**Background**
Wineries that sell to caterers and hire firms send out bottles in reusable plastic baskets, eight to a basket in two rows of four. Today people fill them by hand at the end of the bottling line. They need an automatic bottle basket packer.

**Goals**
- Pack 3,600 bottles an hour, one shift a day, 200 days a year.
- Run for two hours on one filling of baskets, and take more baskets while packing goes on.
- Handle a load of eight full bottles, 14 kg together, without marking the glass.
- Let staff clear fallen bottles, and change the parts that hold the bottles, without tools.

**Constraints**
- Bottle: 320 mm high, body 88 mm (largest 89.4 mm), neck 30 mm with a ring above it.
- Basket: base 190 x 410 mm, rim 240 x 500 mm, 80 mm high, 200 g. It nests at 6.45 mm. Its rim is 2 mm thick, its floor is closed and its walls are mesh.
- The line delivers bottles upright in four lanes, 100 mm apart and 1,000 mm above the floor. Full baskets leave at the same height.
- Space: 7.2 m long, 1.75 m wide, 3.3 m high. Mass: 1,800 kg at most.
- Supplies: 400 V three-phase, 5 kW; compressed air at 7 bar.
- Wet hall, with spilt wine and broken glass.
- Nobody may reach moving parts, though bottles and baskets pass in and out freely. European machinery safety rules apply.
- Ten machines a year, in the middle of the market on price.
- We are a small machine builder. We saw, machine, cut and bend sheet, weld and finish, and can buy castings, mouldings, drives, pneumatics and controls from the trade.

**Design reasoning**

**1. Eight bottles a cycle, and the time that leaves**

3,600 bottles an hour is 8 s for a basket of eight. Picking four at a time would leave 4 s. The head must go down, up, across, down, up and back. At 0.8 m/s and 3 m/s², a lift stroke of 545 mm takes 0.95 s. At 1 m/s, the 700 mm across takes 1.03 s. Four lifts, two crossings and 0.4 s of gripping make 6.3 s, so four at a time is too slow.

**2. A line with the baskets at one end**

Bottles enter at one end and empty baskets are stored at the other. Full baskets leave at the back.

- *One tall basket stack* loses. Two hours need 900 baskets, and 80 + 899 x 6.45 mm is 5.9 m, against a limit of 3.3 m. I use ten stacks of 100, each 719 mm high and 20 kg.
- *A six-axis arm* loses. The work is two straight strokes, so four of its axes would earn nothing.
- *A fixed filling table* loses. It needs another pusher to clear it. The basket is filled on the stopped outfeed conveyor, which then carries it away.

**3. Gantry: two servos of one kind**

Each axis has a 750 W servo with a 10:1 gearbox and a brake. Rated torque is 750 W / 314 rad/s = 2.4 Nm. Through the gearbox and a 32 mm radius that gives about 710 N after losses.

- **Across:** the moving mass is about 58 kg, and 58 x 3 = 174 N. One shaft drives a toothed belt on each side, so the bridge's two ends move together. It runs on two size 20 rails with four ball carriages. A peeled shim at one end takes up sawing tolerances.
- **Lift:** mast, head and bottles are about 33 kg, and 33 x (9.81 + 3) = 423 N. I chose a rack and pinion because a snapped belt would drop the load. The brake holds 4 Nm x 10 / 0.032 m = 1,250 N against 324 N of weight.

**4. Holding glass by the neck**

Two 32 mm air cylinders close rubber pads on both sides of each neck, under its ring. A cylinder draws with 415 N, shared by eight necks: 52 N a side. At a friction of 0.6 that holds 62 N. A 1.75 kg bottle lifted at 3 m/s² needs 22 N. Check valves keep the jaws shut if the air fails. The head hangs on two star knobs, and two pins locate it. The knobs alone would still leave a hose and a cable to undo with tools, so both end on the head valve in couplings that part by hand. The hose's half shuts itself.

**5. Stopping the queue clear of the head**

Four lanes of acetal slat chain run between polyethylene ribs. A gate right behind the two picked rows would stand 90 mm from the head's centre. The open jaws reach 86 mm, and the gate's beam comes 50 mm forward, so they would clash. The gate stands behind five bottles instead, with its beam 308 mm from the head's centre. Its four stainless tips enter the wedge between two bodies.

A full infeed holds about 103 bottles, or 180 kg. With friction of 0.2 under the glass and again under the chain, the pull is 2 x 0.2 x 180 x 9.8 = 706 N. At 72 mm radius that is 51 Nm, against the gearmotor's 70 Nm.

**6. Taking one basket from a nested stack**

Between two rims lies a gap of 6.45 - 2 = 4.45 mm. On each side a blade carries the lowest rim, and a knife with a 0.4 mm edge enters under the second with 2 mm to spare above and below. Both sit on one shelf, so the knife's height is set from the rim itself. One pair is always under the stack. A blade carries 98 N at up to 27 mm on a section 160 x 2 mm: about 25 MPa. Four suction cups then draw the basket down on to the deck.

Nine stacks hang by their rims on two flighted belts. Dragging them takes 9 x 196 N x 0.3 x 0.032 m = 17 Nm of the drive's 55 Nm.

**7. Moving and centring the basket**

A 40 mm cylinder pushes the basket 800 mm on to the outfeed. The two 20 mm guide rods sag about 2 mm at full stroke, and the shoe starts 1.5 mm above the deck, so it skids there and props them. Two rows of the largest bottles leave only 4.4 mm to each of the basket's long walls, so two hooked jaws hold it against the shoe and centre it.

Shuttle back, separation, shuttle forward and clamping take about 1.3 + 1.0 + 1.3 + 0.3 = 3.9 s. The head is away for about 5 s.

**8. Openings that let glass through but not arms**

- The infeed hood and gate cover make a tunnel 1.5 m long. A locked clear lid gives access to fallen bottles.
- The outfeed ends at a light curtain, muted only for a full basket. At 2,000 mm/s and 0.25 s to stop, it needs 500 mm. The nearest clamp is about 685 mm away.
- The store's door stops only the store's drive. Packing goes on while a stack is set in, with the shuttle's rods moving 1,490 mm away. That isn't shown to be safe: where the risk is high, ISO 13857 asks for 1,500 mm over a bar as low as the 1,020 mm high cross member behind this door. The rods' rear ends need fixed covers, which aren't in the model yet.

**9. Making ten a year**

Ten a year pays for saw jigs and cutting programs, but not for casting or moulding tools.

- **Frame:** slotted 6063 profile, sawn, drilled and tapped in jigs, anodised. The tower's main posts are 80 mm square. The profile is light and needs no welding fixture.
- **Wet parts:** 304 sheet, laser-cut and bent. Pieces too long for our passivating bath are cut from brushed sheet. The outfeed hood is too deep a channel for the brake to close, so one side is welded on.
- **Gantry plates:** mostly 6061, milled. The bridge's end plates are laser-cut stainless.
- **Shafts:** stainless bar with milled keyways, ground to size for the bearings.
- **Rack and pinion:** C45 and 42CrMo4, with induction-hardened teeth.
- **Sliding parts and panes:** acetal, polyethylene and polycarbonate, sawn or routed.
- **Bought:** motors, gearboxes, cylinders, rails, bearings, chains, belts, sensors and switchgear.

**10. Cables and hoses**

Motor cables run from a separate cabinet through a trough and the skirt. The bridge's cables hang in a loop clamped at both ends, and a second loop follows the mast. Air passes a shut-off valve and filter-regulator to the head valve. A 40 litre receiver evens out demand for the other cylinders.

**11. Assembly and service**

1. Bolt up the tower, door bay and store frame, then the skirts.
2. Slide in the outfeed, built on the bench.
3. Fit the deck, separator, shuttle and clamps.
4. Build the store, then slide in the infeed.
5. Lay the rails; add bridge, belts, mast and head.
6. Set up cabinet and air; fit panes, the outfeed's hood and doors.
7. Run the cables; test earthing, leaks and stops.

Drip pans draw out from the conveyors' open ends after two screws each.

**12. Check against the brief**

| Target | Verdict |
|---|---|
| 3,600 bottles/h | To be tested; 6.3 s of moves and an estimated 0.6 s for settling and signals give about 4,170 |
| Two hours of baskets | Met: 1,000 / 450 an hour = 2.2 h |
| Refilling while packing | Met on time: a full hopper lasts 100 x 8 s = 13 min while the store's drive stands; the reach to the shuttle's rods stays open until they are covered |
| 14 kg load | Met: lift 423 of 710 N, grip 22 of 62 N on dry glass; grip on wet glass to be tested |
| Unmarked glass | To be tested |
| Fallen bottles, no tools | Met under the lid and behind the doors; **missed** under the gate's cover, which is screwed on. It needs a hatch with a guard lock in its side, as the gate's beam lies close under its top; reach past the gate then to be tested |
| Holding parts, no tools | Met: two star knobs, a cable plug and a hose coupling, all worked by hand |
| Bottle and basket heights | Met: 1,000 mm |
| Space | Met: 6.44 x 1.57 x 2.98 m, without the overhead supplies |
| 1,800 kg | Met: 1,600 kg |
| 5 kW, 7 bar | Met: motors total 2.4 kW; cylinders sized at 6 bar |
| Wet hall | To be tested |
| No reach to moving parts | **Missed** above the 2.0 m guard: a 240 mm gap under the top beams leaves the bridge in reach. It needs panes there and over the door bay, which is open on top, and the shuttle's rods need the covers named in section 8; reach over the beams then to be tested |
| Safety rules | **Missed** until those panes and the rods' covers are fitted and the two hazards in section 13 are gone; stopping time then to be tested |
| 200 shifts a year | To be tested: 720,000 cycles take the shuttle's polymer bushes 1,150 km |
| Mid-market price | Not costed; parts and hours must be priced, and set against rival machines, before release |

Trade-offs I accept:

- The gate's tips bend sideways by an estimated 1.4 mm under a full queue.
- The conveyors have no take-up, so a worn chain loses a link.

**13. The lift's end stops and the heavy stacks**

Two weak spots can hurt someone, so I don't accept them:

- The lift's damper takes 29 J against an estimated 28 J. Each end of the stroke needs a larger one, sized with the servo's peak force in the sum; its length may cost some height.
- A 20 kg stack is a heavy lift to the belts, 1.2 m up. It must be built up from part stacks on a lift trolley, whose forks then set it on the belts; their room above the store's drive is still to be checked, and the trolley priced.

The model that follows has none of the changes asked for in sections 12 and 13 yet; all of them hold up its release.

design.py (build123d, millimetres) builds the pieces and their assembly, and ends with product, the parts list, where each made piece names the folder of its shop programs. Its other words: bodies: what moves as one, the first standing still; joins: how the copies of a body hold; joints: a tree, each at 0 in the pose drawn; stops: copies that meet at the end of a range; couples: gears, screws, belts and cables; cables: drawn only; order: each copy with the way it comes from, and how far; show: about six seconds of the product at work; yearly: how many are made in a year; spec: the ratings, loads, sizes and flows of such a product; drives: what moves each axis; tools: tool points with their payload. Part 1 of 6:

FILE: design.py
"""MPA 8 bottle basket packer: a two-axis servo gantry sets eight bottles a cycle into a mesh basket."""
import math
from collections import defaultdict, namedtuple
from contextlib import contextmanager
from functools import cache

from build123d import *


# ---------------------------------------------------------------- sizes
# Slotted profile, 40 series with a 10 mm slot
GRID, SLOT, LIP, SLOT_ROOM, SLOT_DEPTH = 40, 10, 4.3, 20, 11.75
SLOT_FLOOR, CORE, CORE_TAP, HEAD_ROOM, PROFILE_R = 13.4, 6.8, 26, 14, 3
VOID_WALL, VOID_NECK, CORE_BOSS = 8, 6.5, 20  # heavy series
SLIM, SLIM_R, GLAZING_GROOVE, GLAZING_DEPTH, SLIM_CORE, SLIM_CORE_X = 20, 1.5, 10.4, 6, 4.2, -2

# Tower
WIDTH = 780
MID = WIDTH / 2
POST = 2 * GRID
NEAR_X, MID_X, FAR_X = -40, -690, -1720
POST_FOOT, SILL_Z, WAIST_Z, BEAM_Z, TOWER_TOP = 242, 260, 720, 2240, 2320
BEAM_END, GUARD_END, GUARD_TOP = -2120, -2170, 2000
STAGGER = 12  # cross members stand this far off the long ones, so that their bolts pass each other
CROSS_BEAM_Z, FOOT_SILL_X, FAR_FOOT_Y = 1880, -1840, 240
TUNNEL_Z = 1440  # the opening for the bottles ends here
TUNNEL_SLOT = 14  # between the guard and the infeed's sides, too narrow for a hand
CAP_T, CAP_HOLES, STEM_HOLE = 12, [(x, y) for x in (-20, 20) for y in (-20, 20)], 18
SKIRT_T, SKIRT_TOP = 4, 800
SKID, SKID_BOLTS, CABLE_TIES, TIE_EYE = (-1690, -1030), (-1630, -1090), (-1250, -885, -550), (-18, 8)
RIB_PITCH, RIB_W = 7, 4  # of the gussets' webs

# Door bay
BAY_Y, BAY_Z = -140, 800
BAY_MID = GUARD_END / 2
MULLION_OFF, DOOR_GAP, DOOR_Z, DOOR_H = 565, 2, 875, 1080
INNER_DOOR = MULLION_OFF - SLIM / 2 - 1.5 * DOOR_GAP
OUTER_DOOR = -BAY_MID - GRID / 2 - MULLION_OFF - SLIM - 2 * DOOR_GAP
DOOR_HINGES, HINGE_HOLES, HINGE_T, HINGE_AXIS = (150, DOOR_H - 150), (-11, 11), 4, 5
END_DOOR, END_DOOR_JAMB = 626, WIDTH - 60  # the store is filled through this door
HINGE_REACH = (SLIM + DOOR_GAP) / 2
HANDLE_SPAN, HANDLE_OUT, HANDLE_IN, HANDLE_D = 100, 50, 40, 13
HANDLE_Z = (1420, 1510, 1320, 1420)
ACTUATOR_Z, MULLION_TOP = 1030, 2035
DOOR_OPEN = {"Outer": 166, "Inner": 130, "End": 138, "Cabinet": 166, "Lid": 166}  # until the hinges' screws, or a handle or button and a pane, meet
JAMB_SCREWS, MULLION_SCREWS = (30, DOOR_H - 30), (BAY_Z + 60 - DOOR_Z, GUARD_TOP - GRID / 2 - DOOR_Z)

# Low section
LOW_LENGTH, LOW_TOP = 2000, 1980
LOW_RAIL_Z, MID_RAIL_Z, MULLION_X = 788, 1405, 1040
BACK_POSTS, BACK_SILL_Z, BACK_RAIL_Z, FOOT_ARM_Z, FOOT_ARM_Y = (760, 1340), 590, 1020, 470, 480
STORE_FLOOR = ((18, LOW_LENGTH - 2), (45, 766))
STUB_Z, STUB_Y = 1400, 660
SPINE_X, SPINE_Z = 450, 940
GUIDE_BEAM_Z, GUIDE_BEAM_GAP = 1690, 17
SETTING_Z, SETTING_H, SETTING_W, SETTING_T = 1584, 266, 50, 3
SETTING_SCREWS, POINTER_Z, POINTER_HOLES, POINTER_T, SCALE_T = (12, 34, 232, 254), 50, (11, 37), 2, 1
PANE_T, PANE_GAP, BLOCK, BLOCK_DEEP, BLOCK_SCREW = 10, 3, 25, 18, 13

# Work: a 75 cl bottle and a nesting basket for two rows of four
BOTTLE_D, BOTTLE_SCATTER, BOTTLE_H, NECK_D, LANE = 88, 1.4, 320, 30, 100
BASKET_BASE, BASKET_RIM, BASKET_H, BASKET_FLARE, BASKET_T, RIM_T = (190, 410), (240, 500), 80, 18, 1.2, 2

# Stations along the machine
CHAIN_Z, DECK_T = 1000, 6
DECK_Z = CHAIN_Z + 1  # a basket steps down on to the outfeed, and meets no slat's edge
PICK_X, TRAVERSE, SHUTTLE = -2000, 700, 800
LOAD_X = PICK_X + TRAVERSE  # the basket is filled on the stopped outfeed, which then carries it away
HOPPER_X, STOP_FACE = LOAD_X + SHUTTLE, PICK_X + BOTTLE_D + 1
GATE_X = STOP_FACE - round(5 * (BOTTLE_D + BOTTLE_SCATTER))  # behind five of the largest bottles
LIFT_DOWN, LIFT_UP, OVERRUN = 550, 56, 10  # the dampers stand beyond the working places; the mast reaches 2980
STUB, CLAMP, GRIP, SEPARATOR = 20, 50, 10, 150  # strokes: gate, blades and knives; clamps; jaws; cups

# Gantry
MAST_TOP, RAIL_Z, DRIVE_X, IDLER_X, BELT_Y = 2924, 2260, -620, -2025, 185
GUIDE_H, RAIL_W, RAIL_H, RAIL_PITCH, RAIL_SEAT = 30, 20, 17.5, 60, 9  # size 20 ball guide
CARRIAGE_HOLES = [(x, y) for x in (-18, 18) for y in (-16, 16)]
TRAVERSE_RAIL, TRAVERSE_RAIL_X, TRAVERSE_CARRIAGES = 1010, -2030, (-76, 76)
LIFT_RAIL, LIFT_RAIL_SPARE, LIFT_CARRIAGES, CARRIAGE, CARRIAGE_TAP = 876, 15, (2112, 2274), 78, 8
BRIDGE_Z, BRIDGE_PLATE_T, BRIDGE_HALF, SHIM_T, PINION_Z, FLAG = 2110, 15, 130, 3, 2260, (30, 48)
BRIDGE_PLATE_X = PICK_X + GRID + GUIDE_H
BRIDGE_X = BRIDGE_PLATE_X + BRIDGE_PLATE_T + GRID
MODULE, PINION_TEETH, RACK_TEETH, RACK_W, BACKLASH = 2, 32, 105, 20, 0.15
RACK_HOLES, RACK_BACK = [30 + 120 * k for k in range(6)], 8
PINION_Y = MID + GRID / 2 - RACK_BACK + RACK_W - MODULE + MODULE * PINION_TEETH / 2
PULLEY_R, PULLEY_W, BELT_W, BELT_T, IDLER_OFF = 31, 30, 25, 3, 20  # AT10, 20 teeth
FLANGE_R, FLANGE_T = 33, 1.5  # the wheels' flanges stay under the belt's back
IDLER_BLOCK, STOP_BLOCK, DAMPER, DAMPER_OUT = (75, 20), (35, 55), (28, 26), GUIDE_H + BRIDGE_PLATE_T / 2
GEAR_PILOT, GEAR_HOLES, GEAR_FLANGE = 70, [(x, y) for x in (-43, 43) for y in (-43, 43)], 10
GEAR_LENGTH, SERVO_LENGTH, BRAKE_LENGTH, ENCODER_LENGTH, SERVO_RATIO = 70, 85, 35, 25, 10
MOTOR_PLATE_T, MOTOR_PLATE_SCREWS = 15, [(x, y) for x in (-63, 63) for y in (0, GRID)]
PULLEY_TURN, BELT_GROOVE, PINION_SHANK, PINION_HUB = 200, BELT_W + 1, 20, 30
ANGLE, ANGLE_FOOT_HOLES, ANGLE_HOLE = (100, 50, 8, 40), (45, 85), 30
CLAMP_HOLES, CLAMP_PLATE_T, BELT_CLAMP = [(x, y) for x in (-20, 20) for y in (-22, 22)], 8, (140, 64)
BELT_PITCH, BELT_TOOTH = 10, (5, 2.5)

# Head, heights above the bottles' base
BOTTLE_Z = CHAIN_Z + 545
PAD_Z, PAD_H, PAD_T, PAD_W, HEAD_Z, HEAD_T = 276, 20, 15, 44, 400, 15
HEAD_PLATE, JAW_T, JAW_Z, JAW_L, JAW_BAR_H = (120, 440), 8, 268, 360, 36
TIE_D, TIES = 16, (12 - LANE, 12 + LANE)
NECKS = [(k - 1.5) * LANE for k in range(4)]

# Air cylinders with two guide rods: bore, stroke, width, thickness, rods' spacing and diameter, screws' spacing
Guided = namedtuple("Guided", "bore stroke width thick rods rod_d holes")
SHORT_CYLINDER = Guided(25, CLAMP, 94, 42, 64, 12, 38)
GRIP_CYLINDER, STUB_CYLINDER, LONG_CYLINDER = (Guided(32, stroke, 112, 48, 78, 16, 47) for stroke in (GRIP, STUB, SEPARATOR))
CYLINDER_DEAD, YOKE_GAP, YOKE_T, YOKE_HOLES = 38, 6, 10, (-18, 18)

# Slat conveyors, about the drive shaft
WHEEL_R, CHAIN_HINGE, SLAT_T, SLAT_W, SLAT_PITCH = 68, 7, 4, 82.5, 38.1
CHAIN_R = WHEEL_R + CHAIN_HINGE + SLAT_T
SHAFT_Z = CHAIN_Z - CHAIN_R
SIDE_T, SIDE_FOOT, SIDE_END, SIDE_BOTTOM, SIDE_TOP = 5, 26, 110, WAIST_Z + POST - SHAFT_Z, CHAIN_R - SLAT_T
BAR, BAR_Z, ROUND_BAR, STOP_Z, STOP_SETTING, STRIP_T, RIB = (20, 40), 40, 20, 150, 8, 15, (8, 100)
Conveyor = namedtuple("Conveyor", "name length lanes half stations feet strips")
INFEED_X, OUTFEED_Y = PICK_X + 100, 1225
RETURN_RISE = 40  # the round bars lift the return strands, so that their slack hangs clear of the pans
RETURN_Z, STOP_X = RETURN_RISE - CHAIN_R - ROUND_BAR / 2, STOP_FACE - INFEED_X + ROUND_BAR / 2
SENSOR_BAR, SENSOR_BAR_X, SENSOR_BAR_Z, EAR = (20, 30), 50, 165, (-30, 70, 185)
INFEED = Conveyor("Infeed", 2274, NECKS, 228, (-130, GATE_X - INFEED_X, -910, -1320, -1730, -2140), (-180, -1100, -2100), [(k - 2) * LANE for k in range(5)])
OUTFEED = Conveyor("Outfeed", 1040, (-43, 43), 108, (-130, -390, -650, -910), (-200, WIDTH - POST - GRID / 2 - OUTFEED_Y, POST + GRID / 2 - OUTFEED_Y), (-86, 0, 86))
STRIP_SCREW, FOOT_HOLE = 16, 16
STRIP_HOLE, STRIP_SEAT, STRIP_PLAY = 10, (15, 7), 4
BEARING_T, BEARING_BOSS, BEARING_H, BEARING_SET = 11, 20, 30, 25.5
BEARING_HOLES = {20: 71.5, 25: 76}  # SBLF 204 and 205
KEYS = {20: (6, 6, 3.5), 25: (8, 7, 4)}  # DIN 6885: width, height, depth in the shaft
KEY_LENGTH = 28
WORM_W, WORM_OFF, ARM_T, ARM_HOLES, ARM_ANCHOR, ARM_SPACER = 84, 50, 5, ((0, -45), (0, 45)), (130, BAR_Z), 32
LEG_D, LEG_WALL, LEG_Z, LEG_PLATE_T = 48.3, 3.2, 60, 10
PAN_T, PAN_LIP, NIP_GAP, PAN_LUG, PAN_LUG_Z, DRAIN, DRAIN_X = 3, 18, 4, 20, -50, (21.3, 2, 40), 50
INFEED_HOOD, OUTFEED_HOOD, HOOD_T, HOOD_TOP, HOOD_SEAM = (-1780, -560), (WIDTH - OUTFEED_Y, 75), 3, 440, 370
INFEED_HOOD_SCREWS, INFEED_HOOD_Z, OUTFEED_HOOD_SCREWS, OUTFEED_HOOD_Z, HOOD_SPACER = (-1690, -1170, -650), 63, (-390, -190, 30), 95, 12
HATCH, HATCH_HALF, LID_T, LID_HINGES, LID_STOP = (-1720, -620), 195, 6, (-1570, -1170, -770), (140, 60)
CURTAIN, CURTAIN_LUGS, CURTAIN_LUG_X, INFEED_STOP_AT = 30, (120, 400), 58, (-1950, -20)
MUTING_X, MUTING_HOLE = (-260, 0), 10  # both lie within a basket's length, before the curtain
GATE_TOP, GATE_BAR_T, GATE_CYLINDER_Y = 510, 15, -120
GATE_RAIL, GATE_RAIL_Y, GATE_CARRIAGE_Y, GATE_BLOCK_H, COMB_T, FINGER_T = 150, -35, 30, 30, 10, 8
GATE_BEAM, QUEUE_SENSOR_X, TIP_W, TIP_LAP, TIP_SCREWS = (-90, 50), -72, 10, (310, 360), (322, 348)
GATE_COVER, COVER_T, COVER_HALF, COVER_HEM = (-160, 174), 3, 255, 100
GATE_WALL = (INFEED_HOOD[1] - 20, GUARD_END - INFEED_X, 200)  # the sides rise inside the gate cover, from the hood to the guard
COVER_SCREWS = [(x, y) for x in (-30, 30) for y in (-195, 195)]

# Basket store, hopper and shuttle
STORE_Y, STORE_Z, STORE_IDLER_X, STORE_TAIL_X, STORE_DRIVE_X, STORE_DRIVE_Z = 142, 1190, -342, 1967, 1930, 1040
FLIGHTS, FLIGHT_PITCH, FLIGHT_H, FLIGHT_NOSE, FLIGHT_PARKED = 19, 260, 16, 12, 10
STORE_RAIL, STORE_END_X, STORE_PLATE_T, SLIDER_T, SLIDER_LIP = (-300, 1925), 1880, 10, 6, (3.5, 2)
SLIDER_X, SLIDER_STOP_X = STORE_RAIL[0] + 20, STORE_RAIL[0] + 11
TAKE_UP, TAKE_UP_BLOCK, TAKE_UP_LUG = 7, (-22, 34), (48, 60)
LONG_SPACER = STORE_Y - 1.5 * GRID
STORE_RAIL_Z = STORE_Z + PULLEY_R - SLIDER_T - GRID / 2
CHEEK_T, CHEEK_H, CHEEK_NOTCH, CHEEK_SCREWS, SHELF_T, SHELF_SCREWS = 10, 80, 50, (-270, -210), 10, (-95, 95)
BLADE_L, BLADE_W, BLADE_T, BLADE_LAP, BLADE_PROUD, BLADE_EDGE, BLADE_BEVEL = 160, 27, 2, 15, 3.8, 0.4, 20
HOPPER_GUIDE, HOPPER_GUIDE_Z, HOPPER_GUIDE_HOLES = (MID_X, NEAR_X), (1480, 1680), (MID_X + 20, NEAR_X - 20)
HOPPER_BAR_X, HOPPER_RODS, HOPPER_ROD = HOPPER_X - BASKET_RIM[0] / 2 - 15, (-120, 120), (25, 600)
HOPPER_ROD_X = HOPPER_BAR_X + 1.5  # proud of the bar, so that a rim on its way down meets no ledge
ROD_D, ROD_OUT, ROD_DROP, LOW_ROD_Z = 12, 48, 45, 1278
REAR_GUIDE, REAR_GUIDE_Z, STUB_PLATE_T, STUB_GUIDE_X = (-300, 1900), 1396, 10, -70
SHUTTLE_Z, SHUTTLE_RODS, SHUTTLE_ROD_D, BUSH_D, BUSH_L = 1050, (-90, 90), 20, 23, 30
GUIDE_BLOCK, GUIDE_BLOCK_X, GUIDE_BLOCK_SCREWS = (80, 240, 80), -330, [(x, y) for x in (15, 65) for y in (-55, 55)]
PUSHER_X, PUSHER_T, SHOE_T, SHOE_HOLES = HOPPER_X + 125, 15, 15, (-150, -45, 45, 150)
ISO40_HOLES = [(y, z) for y in (-19, 19) for z in (-19, 19)]  # ISO 15552, bore 40
ISO40_LENGTH, ISO40_BOSS = 105 + SHUTTLE, (35, 20)
CUPS, CUP_H, CUP_PLATE_T, WINDOW = [(x, y) for x in (-30, 30) for y in (-110, 110)], 30, 10, (120, 300)
SEPARATOR_PLATE_T = 12
SEPARATOR_X = HOPPER_X + LONG_CYLINDER.thick / 2 + SEPARATOR_PLATE_T
DECK_RAIL_END, DECK_SCREWS, DECK_BEARER_X = -1155, (-1060, -620, -140), -850
DECK_GUIDE, DECK_GUIDE_HOLES = (-1180, 520), (40, 260, 480)
CLAMP_JAW, CLAMP_HOOK, CLAMP_OFF, CLAMP_Z, CLAMP_PLATE, CLAMP_POST_X = (90, 20, 25), 40, 185, 1037, (110, 12), -1540

# Cabinet
CABINET_X, CABINET_W, CABINET_Y, CABINET_D, CABINET_Z, CABINET_H = -3590, 900, -115, 235, 110, 1000
CABINET_T, CABINET_LIP, CABINET_DOOR_D, BASE_T = 2, 25, 24, 12
CABINET_HINGES, LOCK_AT, ISOLATOR_AT, VENT_AT = (150, 850), (850, 490), (47, 832), (76, 192)
ENTRY_AT, TIE_AT, LANE_PITCH = (186, 65), (135, 130), 13
ENTRY_CUT, SKIRT_ENTRY = (40, 112), (-1850, 400)
CABINET_BOLTS = [(x, y) for x in (120, 780) for y in (60, 180)]
CABINET_BASE, CABINET_FEET = (-105, 330), [(x, y) for x in (225, 675) for y in (-65, 290)]
PANEL_T, PANEL_OFF, PANEL_BOLTS = 5, 15, [(x, z) for x in (70, 830) for z in (70, 930)]
DIN_ROWS, DIN_X, DIN_LENGTH, DIN_HOLES = (850, 640, 190), 110, 680, (10, 670)
DUCT_ROWS, DRIVE_ROW, DRIVE_PLACES, DRIVE_HOLES = (745, 540, 265), 400, (170, 260, 400, 500, 600), (-82, 82)

STOP_LUGS = (-45, 45)  # of the stop buttons
SHOULDER_HOLE, SHOULDER_SEAT, SHOULDER_THREAD = 8.5, 14, 9  # for shoulder screws 8 with M6
WASHER_T, BODY_WASHER_T, LOCK_WASHER_T = 1.6, 2, 1.2
HAMMER = 19  # a hammer foot's length: its diagonal is wider than the slot's room
BARB, LEAD_IN, SPACER_EDGE = 0.5, 1, 0.5  # of the parts that clip in, of shafts and of spacers
PITCH = {3: 0.5, 4: 0.7, 5: 0.8, 6: 1, 8: 1.25, 10: 1.5, 12: 1.75, 16: 2}
TAP_DRILL = {3: 2.5, 4: 3.3, 5: 4.2, 6: 5, 8: 6.8, 10: 8.5, 12: 10.2, 16: 14}
CLEAR = {3: 3.4, 4: 4.5, 5: 5.5, 6: 6.6, 8: 9, 10: 11, 12: 13.5}
SCREW_LENGTHS = (8, 10, 12, 16, 20, 25, 30, 35, 40, 45, 50, 55, 60, 65, 70, 80, 90, 100, 110, 120)
X, Y, Z = Vector(1, 0, 0), Vector(0, 1, 0), Vector(0, 0, 1)
CUT, UPRIGHT = Mode.SUBTRACT, (Align.CENTER, Align.CENTER, Align.MIN)


# ---------------------------------------------------------------- features
def slab(x, y, z, mode=Mode.ADD):
    """A block between two bounds on each axis."""
    with Locations((min(x), min(y), min(z))):
        Box(*(abs(b - a) for a, b in (x, y, z)), align=Align.MIN, mode=mode)


def span(size, middle=0):
    return middle - size / 2, middle + size / 2


def bosses(points, way, d, length, mode=Mode.ADD):
    with Locations(*(Plane(Vector(p), z_dir=way) for p in points)):
        Cylinder(d / 2, length, align=UPRIGHT, mode=mode)


def bores(points, way, d, depth):
    bosses(points, way, d, depth, CUT)


def tapped(points, way, size, depth):
    """Blind threads, over a tap drill that goes three pitches deeper."""
    bores(points, way, TAP_DRILL[size], depth + 3 * PITCH[size])
    bores(points, way, size, depth)


def lifted(points, z):
    return [(x, y, z) for x, y in points]


def bend_radius(t):
    return t if t < 3 else 1.5 * t


def folded(x, y, t):
    """In a sketch: sheet of thickness t bent round the inside of a rectangle."""
    with Locations((sum(x) / 2, sum(y) / 2)):
        RectangleRounded(abs(x[1] - x[0]), abs(y[1] - y[0]), bend_radius(t) + t)
        RectangleRounded(abs(x[1] - x[0]) - 2 * t, abs(y[1] - y[0]) - 2 * t, bend_radius(t), mode=CUT)


def patch(x, y, mode=Mode.ADD):
    with Locations((min(x), min(y))):
        Rectangle(abs(x[1] - x[0]), abs(y[1] - y[0]), align=Align.MIN, mode=mode)


def keyway(shaft_d, z):
    """The keyway of a hub on the z axis, toward +y."""
    width, height, depth = KEYS[shaft_d]
    slab(span(width), (0, shaft_d / 2 + height - depth + 0.3), z, CUT)


# ---------------------------------------------------------------- the list of pieces
PIECES = {}
ALU, PROFILE_ALU, STAINLESS, STEEL, ACETAL = "aluminium 6061-T6", "aluminium 6063-T6", "stainless steel 304", "steel DC01", "acetal (POM)"
ANODISED, DARK, CREAM, BLACK = "anodised aluminium", "#4b4f53 paint", "#d6d3c4 paint", "black plastic"


def listed(entry):
    def register(make):
        folder = make.__name__.removeprefix("make_")
        PIECES[folder.replace("_", " ").capitalize()] = entry if "bought" in entry else {"folder": folder, **entry}
        return cache(make)
    return register


def made(material, finish, **more):
    return listed({"material": material, "finish": finish, **more})


def bought(what, material, finish, grams, threads=(), **more):
    return listed({"bought": what, "material": material, "finish": finish, "grams": grams, **({"threads": list(threads)} if threads else {}), **more})


def threads(points, way, size, depth, male=False):
    return [{"male": male, "d": size, "pitch": PITCH[size], "from": list(Vector(p)), "to": list(Vector(p) + way * depth)} for p in points]


# ---------------------------------------------------------------- placing and fastening
PLACES, BODIES, JOINS, JOINTS, COUPLES, DRIVES, STOPS, ORDER = defaultdict(list), defaultdict(list, frame=[]), [], [], [], [], [], []
FRAMES, MOVING, STEPS = [Location()], ["frame"], [ORDER]
Member = namedtuple("Member", "piece copy low high axis place")
MEMBERS, CUTS, PANES, PORTS = [], {}, {}, {}


def seat(origin, z=Z, x=None):
    return Location(Plane(Vector(origin), x_dir=x, z_dir=z))


def point(*p):
    """A point of the unit that is being built, in the machine's frame."""
    return (FRAMES[-1] * Pos(Vector(*p))).position


def heading(way):
    return Vector(*(round(v, 6) for v in point(way) - point(0, 0, 0)))


def numbers(vector):
    return [round(v, 3) + 0.0 for v in vector]


@contextmanager
def unit(frame=Location(), body=None):
    """What is placed inside stands in this frame, and belongs to this body."""
    FRAMES.append(FRAMES[-1] * frame)
    MOVING.append(body or MOVING[-1])
    yield
    FRAMES.pop()
    MOVING.pop()


@contextmanager
def bench(name, way=Z, travel=100, path=None):
    """What is placed inside is built aside, and goes in as one."""
    STEPS.append([])
    yield
    steps = STEPS.pop()
    STEPS[-1].append({"group": name, "steps": steps})
    if path:
        STEPS[-1].append({"put": ["@" + name], "path": [numbers(heading(move)) for move in path]})
    else:
        step(["@" + name], way, travel)


def place(piece, at=Location(), body=None):
    PLACES[piece].append(FRAMES[-1] * (at if isinstance(at, Location) else Pos(Vector(at))))
    copy = f"{piece}-{len(PLACES[piece])}"
    BODIES[body or MOVING[-1]].append(copy)
    return copy


def step(names, way=Z, travel=100, then=None, **more):
    """then: a second move on the way out, in the machine's frame."""
    out = heading(way.normalized())
    move = {"path": [numbers(out * travel), numbers(then)]} if then else {"from": numbers(out), "travel": travel}
    STEPS[-1].append({"put": list(names), **move, **more})
    return names


def put(piece, at=Location(), way=Z, travel=100, body=None):
    return step([place(piece, at, body)], way, travel)[0]


def twist_in(piece, at, out, along, travel):
    """A hammer foot goes through the slot's mouth and locks with a quarter turn."""
    turn = {"at": numbers(point(at)), "axis": numbers(heading(out)), "angle": 90}
    return step([place(piece, seat(at, out, along))], out, travel, turn=turn)[0]


STANDARDS = {"Cap screw": "ISO4762", "Button screw": "ISO7380", "Set screw": "ISO4026", "Nut": "ISO4032"}


def standard(kind, size, length=None):
    name = f"M{size}" + (f"x{length}" if length else "")
    PIECES[f"{kind} {name}"] = {"bought": f"{STANDARDS[kind]} {name}"}
    return f"{kind} {name}"


def screws(points, out, size, length, kind="Cap screw", room=5, then=None):
    """Screws whose heads bear at these points and look along out."""
    return step([place(standard(kind, size, length), seat(p, out)) for p in points], out, length + room, then)


def bolts(points, out, size, length, grip, kind="Cap screw", room=5, reach=5):
    """reach and room: the free way that the screws and the nuts come in by."""
    screws(points, out, size, length, kind, reach)
    step([place(standard("Nut", size), seat(Vector(p) - out * grip, -out)) for p in points], -out, length - grip + room)


def shoulder_screws(points, out, length):
    """For plastic: the shoulder takes the preload."""
    step([place(f"Shoulder screw {length}", seat(p, out)) for p in points], out, length + SHOULDER_THREAD + 15)


def member_at(p):
    return next(m for m in MEMBERS if all(a < v < b for a, v, b in zip(m.low, p, m.high)))


def slot_nuts(points, out, size=8):
    """Hammer nuts in the slots under these points of a profile's face."""
    for p in points:
        along = member_at(point(Vector(p) - out)).axis
        local = next(v for v in (X, Y, Z) if abs(heading(v).dot(along)) > 0.9)
        twist_in(f"Hammer nut m{size}", Vector(p), out, local, 15)


def slot_screws(points, out, grip, size=8, kind="Cap screw", room=5, then=None):
    length = max(v for v in SCREW_LENGTHS if v <= grip + SLOT_DEPTH - 0.5)
    return screws([Vector(p) + out * grip for p in points], out, size, length, kind, room, then)


def mount(piece, at, points, out, grip, size=8, kind="Cap screw", travel=60, room=5):
    """A piece screwed to hammer nuts."""
    slot_nuts(points, out, size)
    copy = put(piece, at, out, travel)
    slot_screws(points, out, grip, size, kind, room)
    return copy


def member(piece, x, y, z, way=Z, travel=150, axis=None):
    """A length of slotted profile that fills these bounds. Its holes and threads gather in CUTS as it is bolted."""
    low, high = Vector(min(x), min(y), min(z)), Vector(max(x), max(y), max(z))
    size = high - low
    axis = axis or max((X, Y, Z), key=size.dot)
    narrow, wide = sorted((v for v in (X, Y, Z) if v != axis), key=size.dot)
    at = seat((low + high) / 2 - axis * size.dot(axis) / 2, axis, narrow)
    CUTS.setdefault(piece, {"cells": (round(size.dot(narrow) / GRID), round(size.dot(wide) / GRID)), "length": round(size.dot(axis), 2), "holes": set(), "taps": set()})
    MEMBERS.append(Member(piece, put(piece, at, way, travel), low, high, axis, at))
    return MEMBERS[-1]


def within(m, p, way):
    origin, tip = ((m.place.inverse() * Pos(q)).position for q in (p, p + way))
    return tuple(numbers(origin)), tuple(numbers(tip - origin))


def drill_through(p, way, d=CLEAR[8], sunk=True):
    """A cross hole in the profile that is entered at p; a sunk one lets a screw's head down to the slot's floor."""
    m = member_at(p + way)
    depth = round(abs((m.high - m.low).dot(way)))
    CUTS[m.piece]["holes"].add((*within(m, p, way), d, depth, sunk))
    return depth


def tap_cores(points, way):
    for p in points:
        m = member_at(Vector(p) + way)
        CUTS[m.piece]["taps"].add(within(m, Vector(p), way))


def cores(m, end):
    """The middles of a profile's cells at one end (1 or -1), in rising order."""
    grid = [[(a, b)[end > 0]] if along else [a + GRID / 2 + k * GRID for k in range(round((b - a) / GRID))] for a, b, along in zip(m.low, m.high, m.axis)]
    return [Vector(x, y, z) for x in grid[0] for y in grid[1] for z in grid[2]]


def butt(m, *ends, take=None):
    """Bolts through the neighbour into the tapped cores at these ends: all of one or two, a diagonal of four."""
    for end in ends:
        out, all_cores, heads = m.axis * end, cores(m, end), []
        chosen = [all_cores[k] for k in take or ((0, 3) if len(all_cores) == 4 else range(len(all_cores)))]
        for p in chosen:
            host = member_at(p + out)
            depth = drill_through(p + out * abs((host.high - host.low).dot(out)), -out)
            heads.append(p + out * (depth - SLOT_DEPTH))
        tap_cores(chosen, -out)
        step([place(standard("Cap screw", 8, depth + 10), seat(p, out)) for p in heads], out, depth + 30)


def lap(points, out, gap=0):
    """Bolts through a profile that lies across another, into hammer nuts at these points."""
    for p in points:
        drill_through(Vector(p) + out * (gap + GRID), -out)
    grip = gap + GRID - SLOT_DEPTH
    if not gap:
        step([place("Lock washer", seat(Vector(p) + out * grip, out)) for p in points], out, 20)
        grip += LOCK_WASHER_T
    slot_screws(points, out, grip, room=20)


def end_plate(piece, at, m, end, t, length, kind="Cap screw", travel=60):
    """A plate screwed to all the cores at a profile's end."""
    out = m.axis * end
    tap_cores(cores(m, end), -out)
    copy = put(piece, at, out, travel)
    screws([p + out * t for p in cores(m, end)], out, 8, length, kind)
    return copy


def joint(name, kind, moves, at, axis, limits=None, on=None, **more):
    JOINTS.append({"name": name, "type": kind, "on": on or MOVING[-1], "moves": moves, "at": numbers(point(at)), "axis": numbers(heading(axis)), **({"range": list(limits)} if limits else {}), **more})


def copies(piece, shape):
    return [at * shape for at in PLACES[piece]]


# ---------------------------------------------------------------- standard parts
def cap_screw(size, length):
    head_d, key = {4: (7, 3), 5: (8.5, 4), 6: (10, 5), 8: (13, 6), 10: (16, 8)}[size]
    with BuildPart() as screw:
        bosses([(0, 0, 0)], Z, head_d, size)
        bosses([(0, 0, 0)], -Z, size, length)
        with BuildSketch(Plane.XY.offset(size)):
            RegularPolygon(key / 2, 6, major_radius=False)
        extrude(amount=-0.55 * size, mode=CUT)
    return screw.part


def button_screw(size, length):
    head_d, head_h, key = {3: (5.7, 1.65, 2), 4: (7.6, 2.2, 2.5), 5: (9.5, 2.75, 3), 6: (10.5, 3.3, 4), 8: (14, 4.4, 5)}[size]
    with BuildPart() as screw:
        with BuildSketch(Plane.XZ):
            with BuildLine():
                Polyline((0.65 * key, head_h), (0, head_h), (0, -length), (size / 2, -length), (size / 2, 0), (head_d / 2, 0), (head_d / 2, 0.15 * head_h))
                RadiusArc((head_d / 2, 0.15 * head_h), (0.65 * key, head_h), -0.6 * head_d)
            make_face()
        revolve(axis=Axis.Z)
        with BuildSketch(Plane.XY.offset(head_h)):
            RegularPolygon(key / 2, 6, major_radius=False)
        extrude(amount=-0.6 * head_h, mode=CUT)
    return screw.part


def set_screw(size, length):
    with BuildPart() as screw:
        bosses([(0, 0, 0)], -Z, size, length)
        with BuildSketch():
            RegularPolygon(size / 4, 6, major_radius=False)
        extrude(amount=-size / 2, mode=CUT)
    return screw.part


def nut(size):
    flats, height = {4: (7, 3.2), 5: (8, 4.7), 6: (10, 5.2), 8: (13, 6.8), 12: (18, 10.8), 16: (24, 14.8)}[size]
    with BuildPart() as part:
        with BuildSketch():
            RegularPolygon(flats / 2, 6, major_radius=False)
            Circle(size / 2, mode=CUT)
        extrude(amount=height)
    return part.part


def washer(outer, inner, t):
    with BuildPart() as ring:
        with BuildSketch():
            Circle(outer / 2)
            Circle(inner / 2, mode=CUT)
        extrude(amount=t)
    return ring.part


@bought("serrated lock washer M8, 13 x 1.2", "spring steel", "zinc steel", 0.7)
def make_lock_washer():
    return washer(13, 8.4, LOCK_WASHER_T)


@bought("large washer ISO 7093 M6", STAINLESS, "stainless steel", 2.8)
def make_large_washer():
    return washer(18, 6.4, WASHER_T)


@bought("large washer ISO 7093 M8", STAINLESS, "stainless steel", 6)
def make_body_washer():
    return washer(24, 8.4, BODY_WASHER_T)


def shoulder_screw(length):
    with BuildPart() as screw:
        bosses([(0, 0, 0)], Z, 13, 6)
        bosses([(0, 0, 0)], -Z, 8, length)
        bosses([(0, 0, -length)], -Z, 6, SHOULDER_THREAD)
        with BuildSketch(Plane.XY.offset(6)):
            RegularPolygon(2, 6, major_radius=False)
        extrude(amount=-3.3, mode=CUT)
    return screw.part


def shouldered(length, grams):
    return bought(f"shoulder screw 8 x {length}, M6", STAINLESS, "stainless steel", grams, threads([(0, 0, -length)], -Z, 6, SHOULDER_THREAD, True))


@shouldered(8, 11)
def make_shoulder_screw_8():
    return shoulder_screw(8)


@shouldered(12, 12)
def make_shoulder_screw_12():
    return shoulder_screw(12)


def hammer_foot(neck):
    """Below a profile's face, with the slot along x. Two round corners let it turn in; the sharp ones jam on the slot's walls."""
    bosses([(0, 0, -LIP)], Z, SLOT - 0.2, neck)
    with BuildSketch(Plane.XY.offset(-LIP)) as foot:
        Rectangle(SLOT - 0.2, HAMMER)
        fillet([v for v in foot.vertices() if v.X * v.Y > 0], SLOT / 2)
    extrude(foot.sketch, amount=-4)


def hammer_nut(size):
    with BuildPart() as part:
        hammer_foot(3.8)
        bores([(0, 0, 0)], -Z, size, SLOT_DEPTH)
    return part.part


def hammer(size):
    return bought(f"hammer nut M{size} for a 10 mm slot", "mild steel S235", "zinc steel", 5, threads([(0, 0, -0.5)], -Z, size, 7.8))


@hammer(5)
def make_hammer_nut_m5():
    return hammer_nut(5)


@hammer(6)
def make_hammer_nut_m6():
    return hammer_nut(6)


@hammer(8)
def make_hammer_nut_m8():
    return hammer_nut(8)


# ---------------------------------------------------------------- slotted profile
def profile_section(across, up):
    """Outline, inner void and cores of a profile of so many cells."""
    half, mouth, room, floor = GRID / 2, SLOT / 2, SLOT_ROOM / 2, SLOT_FLOOR / 2
    flank = [(mouth, 0), (mouth, LIP), (room, LIP), (room, SLOT_DEPTH - room + floor), (floor, SLOT_DEPTH)]
    slot = [(-s, d) for s, d in flank] + flank[::-1]
    corner = [(PROFILE_R * (math.sin(a) - 1), PROFILE_R * (1 - math.cos(a))) for a in (0, math.pi / 4)]
    boss = half - CORE_BOSS / 2
    lobe = [(boss, boss + 4), (VOID_NECK, boss), (VOID_NECK, VOID_WALL)]
    outline, void = [], []
    for quarter, (cells, deep) in enumerate([(across, up), (up, across)] * 2):
        cos, sin = round(math.cos(quarter * math.pi / 2)), round(math.sin(quarter * math.pi / 2))
        side = [(PROFILE_R - cells * half, 0), *((s + (k + 0.5 - cells / 2) * GRID, d) for k in range(cells) for s, d in slot), *((cells * half + s, d) for s, d in corner)]
        inner = [(-s, d) for s, d in lobe] + lobe[::-1] + [(boss, GRID - boss)] * (deep > 1) if cells > 1 else []
        for points, out in ((side, outline), (inner, void)):
            out += [(round(cos * s - sin * (d - deep * half), 3), round(sin * s + cos * (d - deep * half), 3)) for s, d in points]
    return outline, void, [((i + 0.5 - across / 2) * GRID, (k + 0.5 - up / 2) * GRID) for i in range(across) for k in range(up)]


def profile(piece):
    cut = CUTS[piece]
    outline, void, middles = profile_section(*cut["cells"])
    with BuildPart() as bar:
        with BuildSketch():
            Polygon(*outline, align=None)
            if void:
                Polygon(*void, align=None, mode=CUT)
            with Locations(*middles):
                Circle(CORE / 2, mode=CUT)
        extrude(amount=cut["length"])
        holes = [(at, way, d, depth) for at, way, d, depth, _ in cut["holes"]]
        holes += [(at, way, HEAD_ROOM, LIP + 1) for at, way, _, _, sunk in cut["holes"] if sunk]
        holes += [(at, way, 8, CORE_TAP) for at, way in cut["taps"]]
        if holes:
            add([Solid.make_cylinder(d / 2, depth, Plane(at, z_dir=way)) for at, way, d, depth in sorted(holes)], mode=CUT)
    return bar.part


def gusset(size):
    """Die-cast corner bracket: legs along x and z, with two ribbed webs."""
    with BuildPart() as part:
        with BuildSketch(Plane.XZ):
            Polygon((0, 0), (size, 0), (size, 6), (6, size), (0, size), align=None)
        extrude(amount=19, both=True)
        slab((6, size), span(30), (6, size), CUT)
        for side in (-1, 1):
            with BuildSketch(Plane.XZ.offset(side * 19)):
                for at in range(2 * RIB_PITCH, size // 2, RIB_PITCH):
                    with Locations((at, at)):
                        Rectangle(2.5 * at - 12, RIB_W, rotation=-45)
            extrude(amount=-side, mode=CUT)
        bores([(gusset_hole(size), 0, 0)], Z, CLEAR[8], 6)
        bores([(0, 0, gusset_hole(size))], X, CLEAR[8], 6)
    return part.part


def gusset_hole(size):
    return max(size / 2, 25)


@bought("die-cast gusset 40 x 40", "aluminium A380", "aluminium", 45)
def make_small_gusset():
    return gusset(40)


@bought("die-cast gusset 80 x 80", "aluminium A380", "aluminium", 150)
def make_gusset():
    return gusset(80)


@bought("die-cast gusset 160 x 160", "aluminium A380", DARK, 480)
def make_large_gusset():
    return gusset(160)


GUSSETS = {40: "Small gusset", 80: "Gusset", 160: "Large gusset"}


def brace(corner, one, other, size=80):
    """A gusset in the corner between two faces, its legs along one and other."""
    corner = Vector(corner)
    feet = [([corner + one * gusset_hole(size)], other), ([corner + other * gusset_hole(size)], one)]
    for points, out in feet:
        slot_nuts(points, out)
    put(GUSSETS[size], seat(corner, other, one), one + other, 30)
    for points, out in feet:
        slot_screws(points, out, 6, room=0.7 * size)


# ---------------------------------------------------------------- frame
FRONT, BACK = (0, POST), (WIDTH - POST, WIDTH)
INSIDE = (POST, WIDTH - POST)
SIDES = (("Front", lambda y: y, Y), ("Back", lambda y: WIDTH - y, -Y))  # name, y from that side, inward


@made(STAINLESS, "stainless steel")
def make_cap_plate():
    """Takes a foot or a lifting eye at the end of a post."""
    with BuildPart() as plate:
        with BuildSketch():
            RectangleRounded(POST, POST, 4)
        extrude(amount=CAP_T)
        bores(lifted(CAP_HOLES, 0), Z, CLEAR[8], CAP_T)
        bores([(0, 0, 0)], Z, 16, CAP_T)
    return plate.part


@bought("lifting eye bolt DIN 580 M16", "mild steel S235", "zinc steel", 290, threads([(0, 0, 0)], -Z, 16, 24, True))
def make_lifting_eye():
    with BuildPart() as eye:
        bosses([(0, 0, 0)], -Z, 16, 24)
        Cone(17.5, 13, 14, align=UPRIGHT)
        with Locations(Plane((0, 0, 38), z_dir=X)):
            Torus(25, 7)
    return eye.part


FOOT_STEM, FOOT_THREAD = 150, 125


@bought("levelling foot M16 with a damped base of 100", "mild steel S235", BLACK, 1900, threads([(0, 0, FOOT_STEM + FOOT_THREAD)], -Z, 16, FOOT_THREAD, True))
def make_foot():
    with BuildPart() as foot:
        Cylinder(50, 135, align=UPRIGHT)
        fillet(foot.edges().sort_by(Axis.Z)[-1], 18)
        bosses([(0, 0, 135)], Z, 28, FOOT_STEM - 135)
        bosses([(0, 0, FOOT_STEM)], Z, 16, FOOT_THREAD)
    return foot.part


def stand(x, y, under):
    """A foot and its lock nut under a cap plate."""
    with bench(f"foot at {x:g} {y:g}", -Z, 60):
        put("Foot", (x, y, 0))
        put(standard("Nut", 16), seat((x, y, under), -Z), Z, 70)


def post_foot(post):
    x, y, _ = (post.low + post.high) / 2
    end_plate("Cap plate", Pos(x, y, POST_FOOT - CAP_T), post, -1, CAP_T, 30)
    stand(x, y, POST_FOOT - CAP_T)


def build_tower():
    for side, y, inward in SIDES:
        across, outer = (y(0), y(POST)), (y(0), y(GRID))
        if side == "Back":
            crossing = [
                member("Cross member", (-GRID, 0), INSIDE, (SILL_Z + STAGGER, SILL_Z + STAGGER + POST), Y),
                member("Cross member", (-GRID, 0), INSIDE, (WAIST_Z, WAIST_Z + POST), Y),
                member("Cross member", (-GRID, 0), INSIDE, (CROSS_BEAM_Z, CROSS_BEAM_Z + POST), Y),
                member("Cross member", (-GRID, 0), INSIDE, (BEAM_Z - STAGGER, TOWER_TOP - STAGGER), Y),
                member("Cross member", (MID_X - GRID, MID_X), INSIDE, (CROSS_BEAM_Z + STAGGER, CROSS_BEAM_Z + STAGGER + POST), Y),
                member("Cross member", (GUARD_END + STAGGER, GUARD_END + STAGGER + GRID), INSIDE, (SILL_Z, SILL_Z + POST), Y),
                member("Idler cross member", (BEAM_END, BEAM_END + GRID), INSIDE, (BEAM_Z, TOWER_TOP), Y),
                member("Foot sill", span(POST, FOOT_SILL_X), INSIDE, (SILL_Z, SILL_Z + POST), Y),
                member("Guard cross rail", (GUARD_END, GUARD_END + GRID), (GRID, WIDTH - GRID), (TUNNEL_Z, TUNNEL_Z + GRID), Y),
                member("Guard cross rail", (GUARD_END, GUARD_END + GRID), (GRID, WIDTH - GRID), (GUARD_TOP - POST - STAGGER, GUARD_TOP - GRID - STAGGER), Y)]
            for m in crossing:
                butt(m, -1)
        near = member(f"{side} near post", span(POST, NEAR_X), across, (POST_FOOT, TOWER_TOP), -inward)
        post_foot(near)
        sill = member(f"{side} sill", (GUARD_END, -POST), across, (SILL_Z, SILL_Z + POST), -inward)
        butt(sill, 1)
        mid, far = (member(f"{side} {name} post", span(POST, x), across, (SILL_Z + POST, BEAM_Z), -inward) for name, x in (("mid", MID_X), ("far", FAR_X)))
        guard = member(f"{side} guard post", (GUARD_END, GUARD_END + GRID), outer, (SILL_Z + POST, GUARD_TOP), -inward)
        for m in (mid, far, guard):
            butt(m, -1)
        beam = member(f"{side} top beam", (BEAM_END, -POST), across, (BEAM_Z, TOWER_TOP), -inward)
        butt(beam, 1, take=(0, 2))
        butt(mid, 1)
        butt(member("Guard rail", (GUARD_END + GRID, FAR_X - GRID), outer, (GUARD_TOP - POST, GUARD_TOP - GRID), -inward), -1, 1)
        # Lifting eyes; the far one's bolts go through the beam into the post
        end_plate("Cap plate", Pos(NEAR_X, y(GRID), TOWER_TOP), near, 1, CAP_T, 30)
        put("Cap plate", (FAR_X, y(GRID), TOWER_TOP))
        tap_cores(cores(far, 1), -Z)
        for p in cores(far, 1):
            drill_through(p + Z * POST, -Z, sunk=False)
        drill_through(Vector(FAR_X, y(GRID), TOWER_TOP), -Z, STEM_HOLE, sunk=False)
        screws([p + Z * (POST + CAP_T) for p in cores(far, 1)], Z, 8, 110)
        step([place("Lifting eye", (x, y(GRID), TOWER_TOP + CAP_T)) for x in (NEAR_X, FAR_X)], Z, 40)
        brace((FAR_X - GRID, y(GRID / 2), BEAM_Z), -X, -Z, 160)
        brace((MID_X + GRID, y(1.5 * GRID), BEAM_Z), X, -Z, 160 if side == "Back" else 80)
    for m in crossing:
        butt(m, 1)
    for across in (FRONT, BACK):  # for a fork-lift truck
        points = [(x, y, SILL_Z) for x in SKID_BOLTS for y in span(GRID, sum(across) / 2)]
        slot_nuts(points, -Z)
        member("Sill skid", SKID, across, (SILL_Z - GRID, SILL_Z), -Z, 60)
        lap(points, -Z)
    for y in (FAR_FOOT_Y, WIDTH - FAR_FOOT_Y):  # their stems run up into the sill
        drill_through(Vector(FOOT_SILL_X, y, SILL_Z), Z, STEM_HOLE, sunk=False)
        mount("Cap plate", Pos(FOOT_SILL_X, y, SILL_Z - CAP_T), [(FOOT_SILL_X + u, y + v, SILL_Z) for u, v in CAP_HOLES], -Z, CAP_T)
        stand(FOOT_SILL_X, y, SILL_Z - CAP_T)


def build_carriers():
    """Waist rails carry both conveyors, deck rails the table."""
    for side, y, inward in SIDES:
        for piece, end, z, posts in (("waist rail", GUARD_END + GRID, WAIST_Z, (MID_X, FAR_X)), ("deck rail", DECK_RAIL_END, DECK_Z - DECK_T - POST, (MID_X,))):
            points = [(NEAR_X - 20, y(POST), z + h) for h in (20, 60)] + [(x + u, y(POST), z + GRID + u) for x in posts for u in (-20, 20)]
            slot_nuts(points, inward)
            member(f"{side} {piece}", (end, -GRID), (y(POST), y(POST + GRID)), (z, z + POST), travel=60)
            lap(points, inward)
        butt(member("Deck prop", (DECK_RAIL_END + 20, DECK_RAIL_END + 60), (y(POST), y(POST + GRID)), (WAIST_Z + POST, DECK_Z - DECK_T - POST), inward), -1, 1)
        butt(member("Clamp post", span(POST, CLAMP_POST_X), (y(POST), y(POST + GRID)), (WAIST_Z + POST, CLAMP_Z - CLAMP_PLATE[1])), -1)
    for x, z in ((INFEED_X + INFEED.feet[0], WAIST_Z), (SEPARATOR_X + GRID / 2, WAIST_Z), (DECK_BEARER_X, DECK_Z - DECK_T - POST)):
        butt(member("Bearer", span(GRID, x), (POST + GRID, WIDTH - POST - GRID), (z, z + POST)), -1, 1)


@bought("end cap 40 x 40", "PA6-GF30", BLACK, 6)
def make_end_cap():
    with BuildPart() as cap:
        with BuildSketch():
            RectangleRounded(GRID, GRID, PROFILE_R)
        extrude(amount=4)
        bosses([(0, 0, 0)], -Z, CORE + 0.04, 9)
    return cap.part


def end_caps(m, end):
    for p in cores(m, end):
        JOINS.append([put("End cap", seat(p, m.axis * end, X if m.axis != X else Y), m.axis * end, 20), m.copy, "press"])


def build_bay():
    front, reach = (BAY_Y, BAY_Y + GRID), (BAY_Y + GRID, 0)
    low, top = (BAY_Z, BAY_Z + POST), (GUARD_TOP - GRID, GUARD_TOP)
    arms = []
    for x in (-GRID / 2, GUARD_END + GRID / 2):
        arm = member("Bay corner arm", span(GRID, x), reach, low, -Y)
        butt(arm, 1)
        post = member("Bay near post" if x > BAY_MID else "Bay far post", span(GRID, x), front, (BAY_Z, top[0]), -Y)
        butt(arm, -1, take=(1,))
        head = member("Bay head arm", span(GRID, x), (BAY_Y, 0), top, -Y)
        butt(head, 1)
        butt(post, 1)
        end_caps(head, -1)
    for x in (MID_X + 20, FAR_X + 20):
        arms += [member("Bay low arm", span(GRID, x), reach, low, -Y), member("Bay top arm", span(GRID, x), reach, top, -Y)]
    for arm in arms:
        butt(arm, 1)
    butt(member("Bay bottom rail", (GUARD_END + GRID, -GRID), front, low, -Y), -1, 1, take=(0,))
    member("Bay top rail", (GUARD_END + GRID, -GRID), front, top, -Y)
    for arm in arms:
        butt(arm, -1)
    for x, way in ((-GRID, -X), (GUARD_END + GRID, X)):
        brace((x, BAY_Y + GRID, GUARD_TOP - GRID / 2), way, Y, 40)
    brace((-GRID / 2, 0, BAY_Z), -Y, -Z)
    brace((-GRID / 2, 0, GUARD_TOP), -Y, Z, 40)


@bought("tripod base for a 48.3 mm tube, with clamp and levelling pads", "PA6-GF30", BLACK, 1500)
def make_tripod():
    with BuildPart() as base:
        with BuildSketch(Plane.XZ):
            Polygon((0, 50), (110, 25), (150, 25), (150, 50), (90, 85), (0, 110), align=None)
        arm = extrude(amount=16, both=True, mode=Mode.PRIVATE)
        with PolarLocations(0, 3):
            add(arm)
        with PolarLocations(135, 3):
            Cylinder(28, 10, align=UPRIGHT)
            Cylinder(8, 75, align=UPRIGHT)
        bosses([(0, 0, 45)], Z, 72, 85)
        bores([(0, 0, LEG_Z)], Z, LEG_D, 100)
    return base.part


def leg_tube(top):
    with BuildPart() as tube:
        with BuildSketch():
            Circle(LEG_D / 2)
            Circle(LEG_D / 2 - LEG_WALL, mode=CUT)
        extrude(amount=top - LEG_PLATE_T - LEG_Z)
    return tube.part


def leg_plate(size, holes):
    with BuildPart() as plate:
        with BuildSketch():
            RectangleRounded(*size, 8)
            Circle(6, mode=CUT)  # vents the tube
        extrude(amount=LEG_PLATE_T)
        bores(lifted(holes, 0), Z, CLEAR[8], LEG_PLATE_T)
    return plate.part


STORE_LEG_HOLES = [(x, y) for x in (-20, 20) for y in (-42, 42)]


@made(STAINLESS, "stainless steel")
def make_store_leg():
    return leg_tube(FOOT_ARM_Z)


@made(STAINLESS, "stainless steel")
def make_store_leg_plate():
    return leg_plate((POST, 115), STORE_LEG_HOLES)


def leg(tube, plate, x, y, top, floor=0):
    """A tube, TIG welded to its plate and clamped in a tripod."""
    with bench(f"{tube} {len(PLACES[tube]) + 1}".lower(), -Z, 40):
        head = put(plate, (x, y, top - LEG_PLATE_T))
        shaft = put(tube, (x, y, floor + LEG_Z), -Z)
        JOINS.extend([[shaft, head, "weld"], [put("Tripod", Pos(x, y, floor) * Rot(0, 0, 60), -Z), shaft, "clamp"]])

def build_low_section():
    whole, rear, end = (0, LOW_LENGTH), (WIDTH - GRID, WIDTH), (LOW_LENGTH, LOW_LENGTH + POST)
    first, second = BACK_POSTS
    rails = [member("Low bottom rail", whole, FRONT, (LOW_RAIL_Z, LOW_RAIL_Z + GRID), X),
             member("Low mid rail", whole, FRONT, (MID_RAIL_Z, MID_RAIL_Z + POST), X),
             member("Low top rail", whole, (0, GRID), (LOW_TOP - GRID, LOW_TOP), X),
             member("Back top rail", whole, rear, (LOW_TOP - POST, LOW_TOP), X)]
    back_rail = member("Back rail", (0, first - GRID), rear, (BACK_RAIL_Z, BACK_RAIL_Z + GRID), X)
    for m in (*rails, back_rail):
        butt(m, -1)
    butt(member("Window mullion", span(GRID, MULLION_X), FRONT, (LOW_RAIL_Z + GRID, MID_RAIL_Z), -Y), -1, 1)
    post = member("First back post", span(POST, first), rear, (FOOT_ARM_Z + POST, LOW_TOP - POST), Y)
    butt(post, 1)
    butt(back_rail, 1)
    arm = member("Foot arm", span(POST, first), (FOOT_ARM_Y, WIDTH), (FOOT_ARM_Z, FOOT_ARM_Z + POST), -Z)
    butt(post, -1)
    brace((first + 20, WIDTH - GRID, FOOT_ARM_Z + POST), -Y, Z)
    points = [(first + x, WIDTH - 100 + y, FOOT_ARM_Z) for x, y in STORE_LEG_HOLES]
    slot_nuts(points, -Z)
    leg("Store leg", "Store leg plate", first, WIDTH - 100, FOOT_ARM_Z)
    slot_screws(points, -Z, LEG_PLATE_T)
    sill = member("Low back sill", (first + GRID, LOW_LENGTH), BACK, (BACK_SILL_Z, BACK_SILL_Z + POST), X)
    butt(sill, -1, take=(2, 3))
    butt(member("Second back post", span(POST, second), rear, (BACK_SILL_Z + POST, LOW_TOP - POST), Y), -1, 1)
    for side, y, _ in SIDES:
        post_foot(member(f"{side} end post", end, (y(0), y(POST)), (POST_FOOT, LOW_TOP), X))
    for m in (*rails, sill):
        butt(m, 1)
    butt(member("End top rail", end, INSIDE, (LOW_TOP - GRID - STAGGER, LOW_TOP - STAGGER), X), -1, 1)
    butt(member("Cross member", (LOW_LENGTH, LOW_LENGTH + GRID), INSIDE, (SILL_Z + STAGGER, SILL_Z + STAGGER + POST), X), -1, 1)
    butt(member("End sill", (LOW_LENGTH, LOW_LENGTH + GRID), INSIDE, (LOW_RAIL_Z, LOW_RAIL_Z + POST), X), -1, 1, take=(1,))
    level = (SPINE_Z, SPINE_Z + POST)
    butt(member("Spine cross member", (LOW_LENGTH, LOW_LENGTH + GRID), INSIDE, level, X), -1, 1)
    arm = member("Spine arm", span(POST, first), (MID + GRID, WIDTH - GRID), level, -Y)
    butt(arm, 1)
    butt(member("Spine", (SPINE_X, LOW_LENGTH), span(POST, MID), level, -Y), 1)
    butt(arm, -1)
    brace((0, GRID / 2, LOW_RAIL_Z), X, -Z, 40)
    brace((0, 1.5 * GRID, MID_RAIL_Z), X, -Z)
    brace((0, GRID / 2, LOW_TOP), X, Z, 40)


# ---------------------------------------------------------------- windows, doors and skirts
def pane(piece):
    width, height, holes, notch = PANES[piece]
    with BuildPart() as sheet:
        with BuildSketch():
            patch((0, width), (0, height))
            if notch:
                with Locations((sum(notch[0]) / 2, 0)):
                    RectangleRounded(notch[0][1] - notch[0][0], 2 * notch[1], 6, mode=CUT)
        extrude(amount=PANE_T)
        if holes:
            bores(lifted(holes, 0), Z, CLEAR[6], PANE_T)
    return sheet.part


@bought("panel block for a 10 mm slot, with a clamping hammer foot and a captive M6 nut", "PA6-GF30", BLACK, 18, threads([(0, BLOCK_DEEP / 2, BLOCK_SCREW)], -Y, 6, 14))
def make_panel_block():
    with BuildPart() as block:
        slab(span(BLOCK), span(BLOCK_DEEP), (0, BLOCK))
        hammer_foot(LIP)
        bores([(0, BLOCK_DEEP / 2, BLOCK_SCREW)], -Y, 6, 14)
    return block.part


def glaze(piece, corner, right, width, height, across=(), up=(), sides=(0, 1)):
    """A pane in an opening, on blocks along its sill and head (across) and on its sides (up). The corner lies in the frame's outer face."""
    out = right.cross(Z)
    feet = [(u, v, way) for u in across for v, way in ((0, Y), (height, -Y))] + [(k * width, v, (X, -X)[k]) for k in sides for v in up]
    with unit(seat(corner, out, right)):
        for u, v, way in feet:
            foot = Vector(u, v, -GRID / 2)
            twist_in("Panel block", foot, way, Z.cross(way), 15)
        holes = [Vector(u, v) + way * BLOCK_SCREW for u, v, way in feet]
        PANES[piece] = (width - 2 * PANE_GAP, height - 2 * PANE_GAP, [(p.X - PANE_GAP, p.Y - PANE_GAP) for p in holes], None)
        back = BLOCK_DEEP / 2 - GRID / 2
        put(piece, (PANE_GAP, PANE_GAP, back), Z, 60)
        screws([p + Z * (back + PANE_T) for p in holes], Z, 6, 20, "Button screw")


def screw_pane(piece, tucked=0):
    """tucked: how far it slides sideways into its place."""
    holes = lifted(PANES[piece][2], 0)
    slot_nuts(holes, Z, 6)
    if tucked:
        step([place(piece)], -X, tucked, heading(Z) * 60)
    else:
        put(piece, travel=60)
    step([place("Large washer", (x, y, PANE_T)) for x, y, _ in holes], Z, 10)
    slot_screws(holes, Z, PANE_T + WASHER_T, 6, "Button screw")


def clad(piece, left, right, notch=None, foot=SKIRT_TOP):
    """A pane on the back of the tower, from the slot of one post to that of the next."""
    edge, heights = 15, (60, 570, 1080)
    PANES[piece] = (left - right + 2 * edge, GUARD_TOP - foot, [(u, v) for u in (edge, left - right + edge) for v in heights], notch)
    with unit(seat((left + edge, WIDTH, foot), Y, -X)):
        screw_pane(piece)


def slim_bar(start, end):
    """Door profile along z, with its glazing groove toward +x and a screw channel."""
    with BuildSketch(Plane.XY.offset(start)) as section:
        RectangleRounded(SLIM, SLIM, SLIM_R)
        patch((SLIM / 2 - GLAZING_DEPTH, SLIM / 2), span(GLAZING_GROOVE), CUT)
        with Locations((SLIM_CORE_X, 0)):
            Circle(SLIM_CORE / 2, mode=CUT)
    extrude(section.sketch, amount=end - start)


def hinge_threads():
    bores([(0, -SLIM / 2, z + h) for z in DOOR_HINGES for h in HINGE_HOLES], Y, 4, SLIM)


def stile_threads():
    for z, way in ((SLIM, Z), (DOOR_H - SLIM, -Z)):
        bores([(SLIM_CORE_X, 0, z)], way, 5, 18)


def handle_holes(z):
    return [z - DOOR_Z + h for h in span(HANDLE_SPAN)]


def handle_stile(z):
    with BuildPart() as stile:
        slim_bar(SLIM, DOOR_H - SLIM)
        stile_threads()
        bores([(0, -SLIM / 2, h) for h in handle_holes(z)], Y, CLEAR[5], SLIM)
        bores([(0, -SLIM / 2, ACTUATOR_Z)], Y, 4, SLIM)
    return stile.part


def door_rail(width):
    with BuildPart() as rail:
        slim_bar(0, width)
        bores([(-SLIM / 2, 0, z) for z in (SLIM / 2 + SLIM_CORE_X, width - SLIM / 2 - SLIM_CORE_X)], X, CLEAR[5], SLIM)
    return rail.part


def door_upright(start, end, holes):
    with BuildPart() as bar:
        slab(span(SLIM), span(SLIM), (start, end))
        hinge_threads()
        bores([(0, -SLIM / 2, z) for z in holes], Y, CLEAR[6], SLIM)
    return bar.part


@made(PROFILE_ALU, ANODISED)
def make_hinge_stile():
    with BuildPart() as stile:
        slim_bar(SLIM, DOOR_H - SLIM)
        stile_threads()
        hinge_threads()
    return stile.part


@made(PROFILE_ALU, ANODISED)
def make_handle_stile():
    return handle_stile(HANDLE_Z[0])


@made(PROFILE_ALU, ANODISED)
def make_high_handle_stile():
    return handle_stile(HANDLE_Z[1])


@made(PROFILE_ALU, ANODISED)
def make_low_handle_stile():
    return handle_stile(HANDLE_Z[2])


@made(PROFILE_ALU, ANODISED)
def make_outer_door_rail():
    return door_rail(OUTER_DOOR)


@made(PROFILE_ALU, ANODISED)
def make_inner_door_rail():
    return door_rail(INNER_DOOR)


@made(PROFILE_ALU, ANODISED)
def make_end_door_rail():
    return door_rail(END_DOOR)


@made(PROFILE_ALU, ANODISED)
def make_door_jamb():
    return door_upright(0, DOOR_H, JAMB_SCREWS)


@made(PROFILE_ALU, ANODISED)
def make_door_mullion():
    return door_upright(MULLION_SCREWS[0] - 15, MULLION_TOP - DOOR_Z, MULLION_SCREWS)


HINGE, FRICTION_HINGE = "butt hinge 40 x 40", "friction torque hinge 40 x 40, 2.5 Nm"
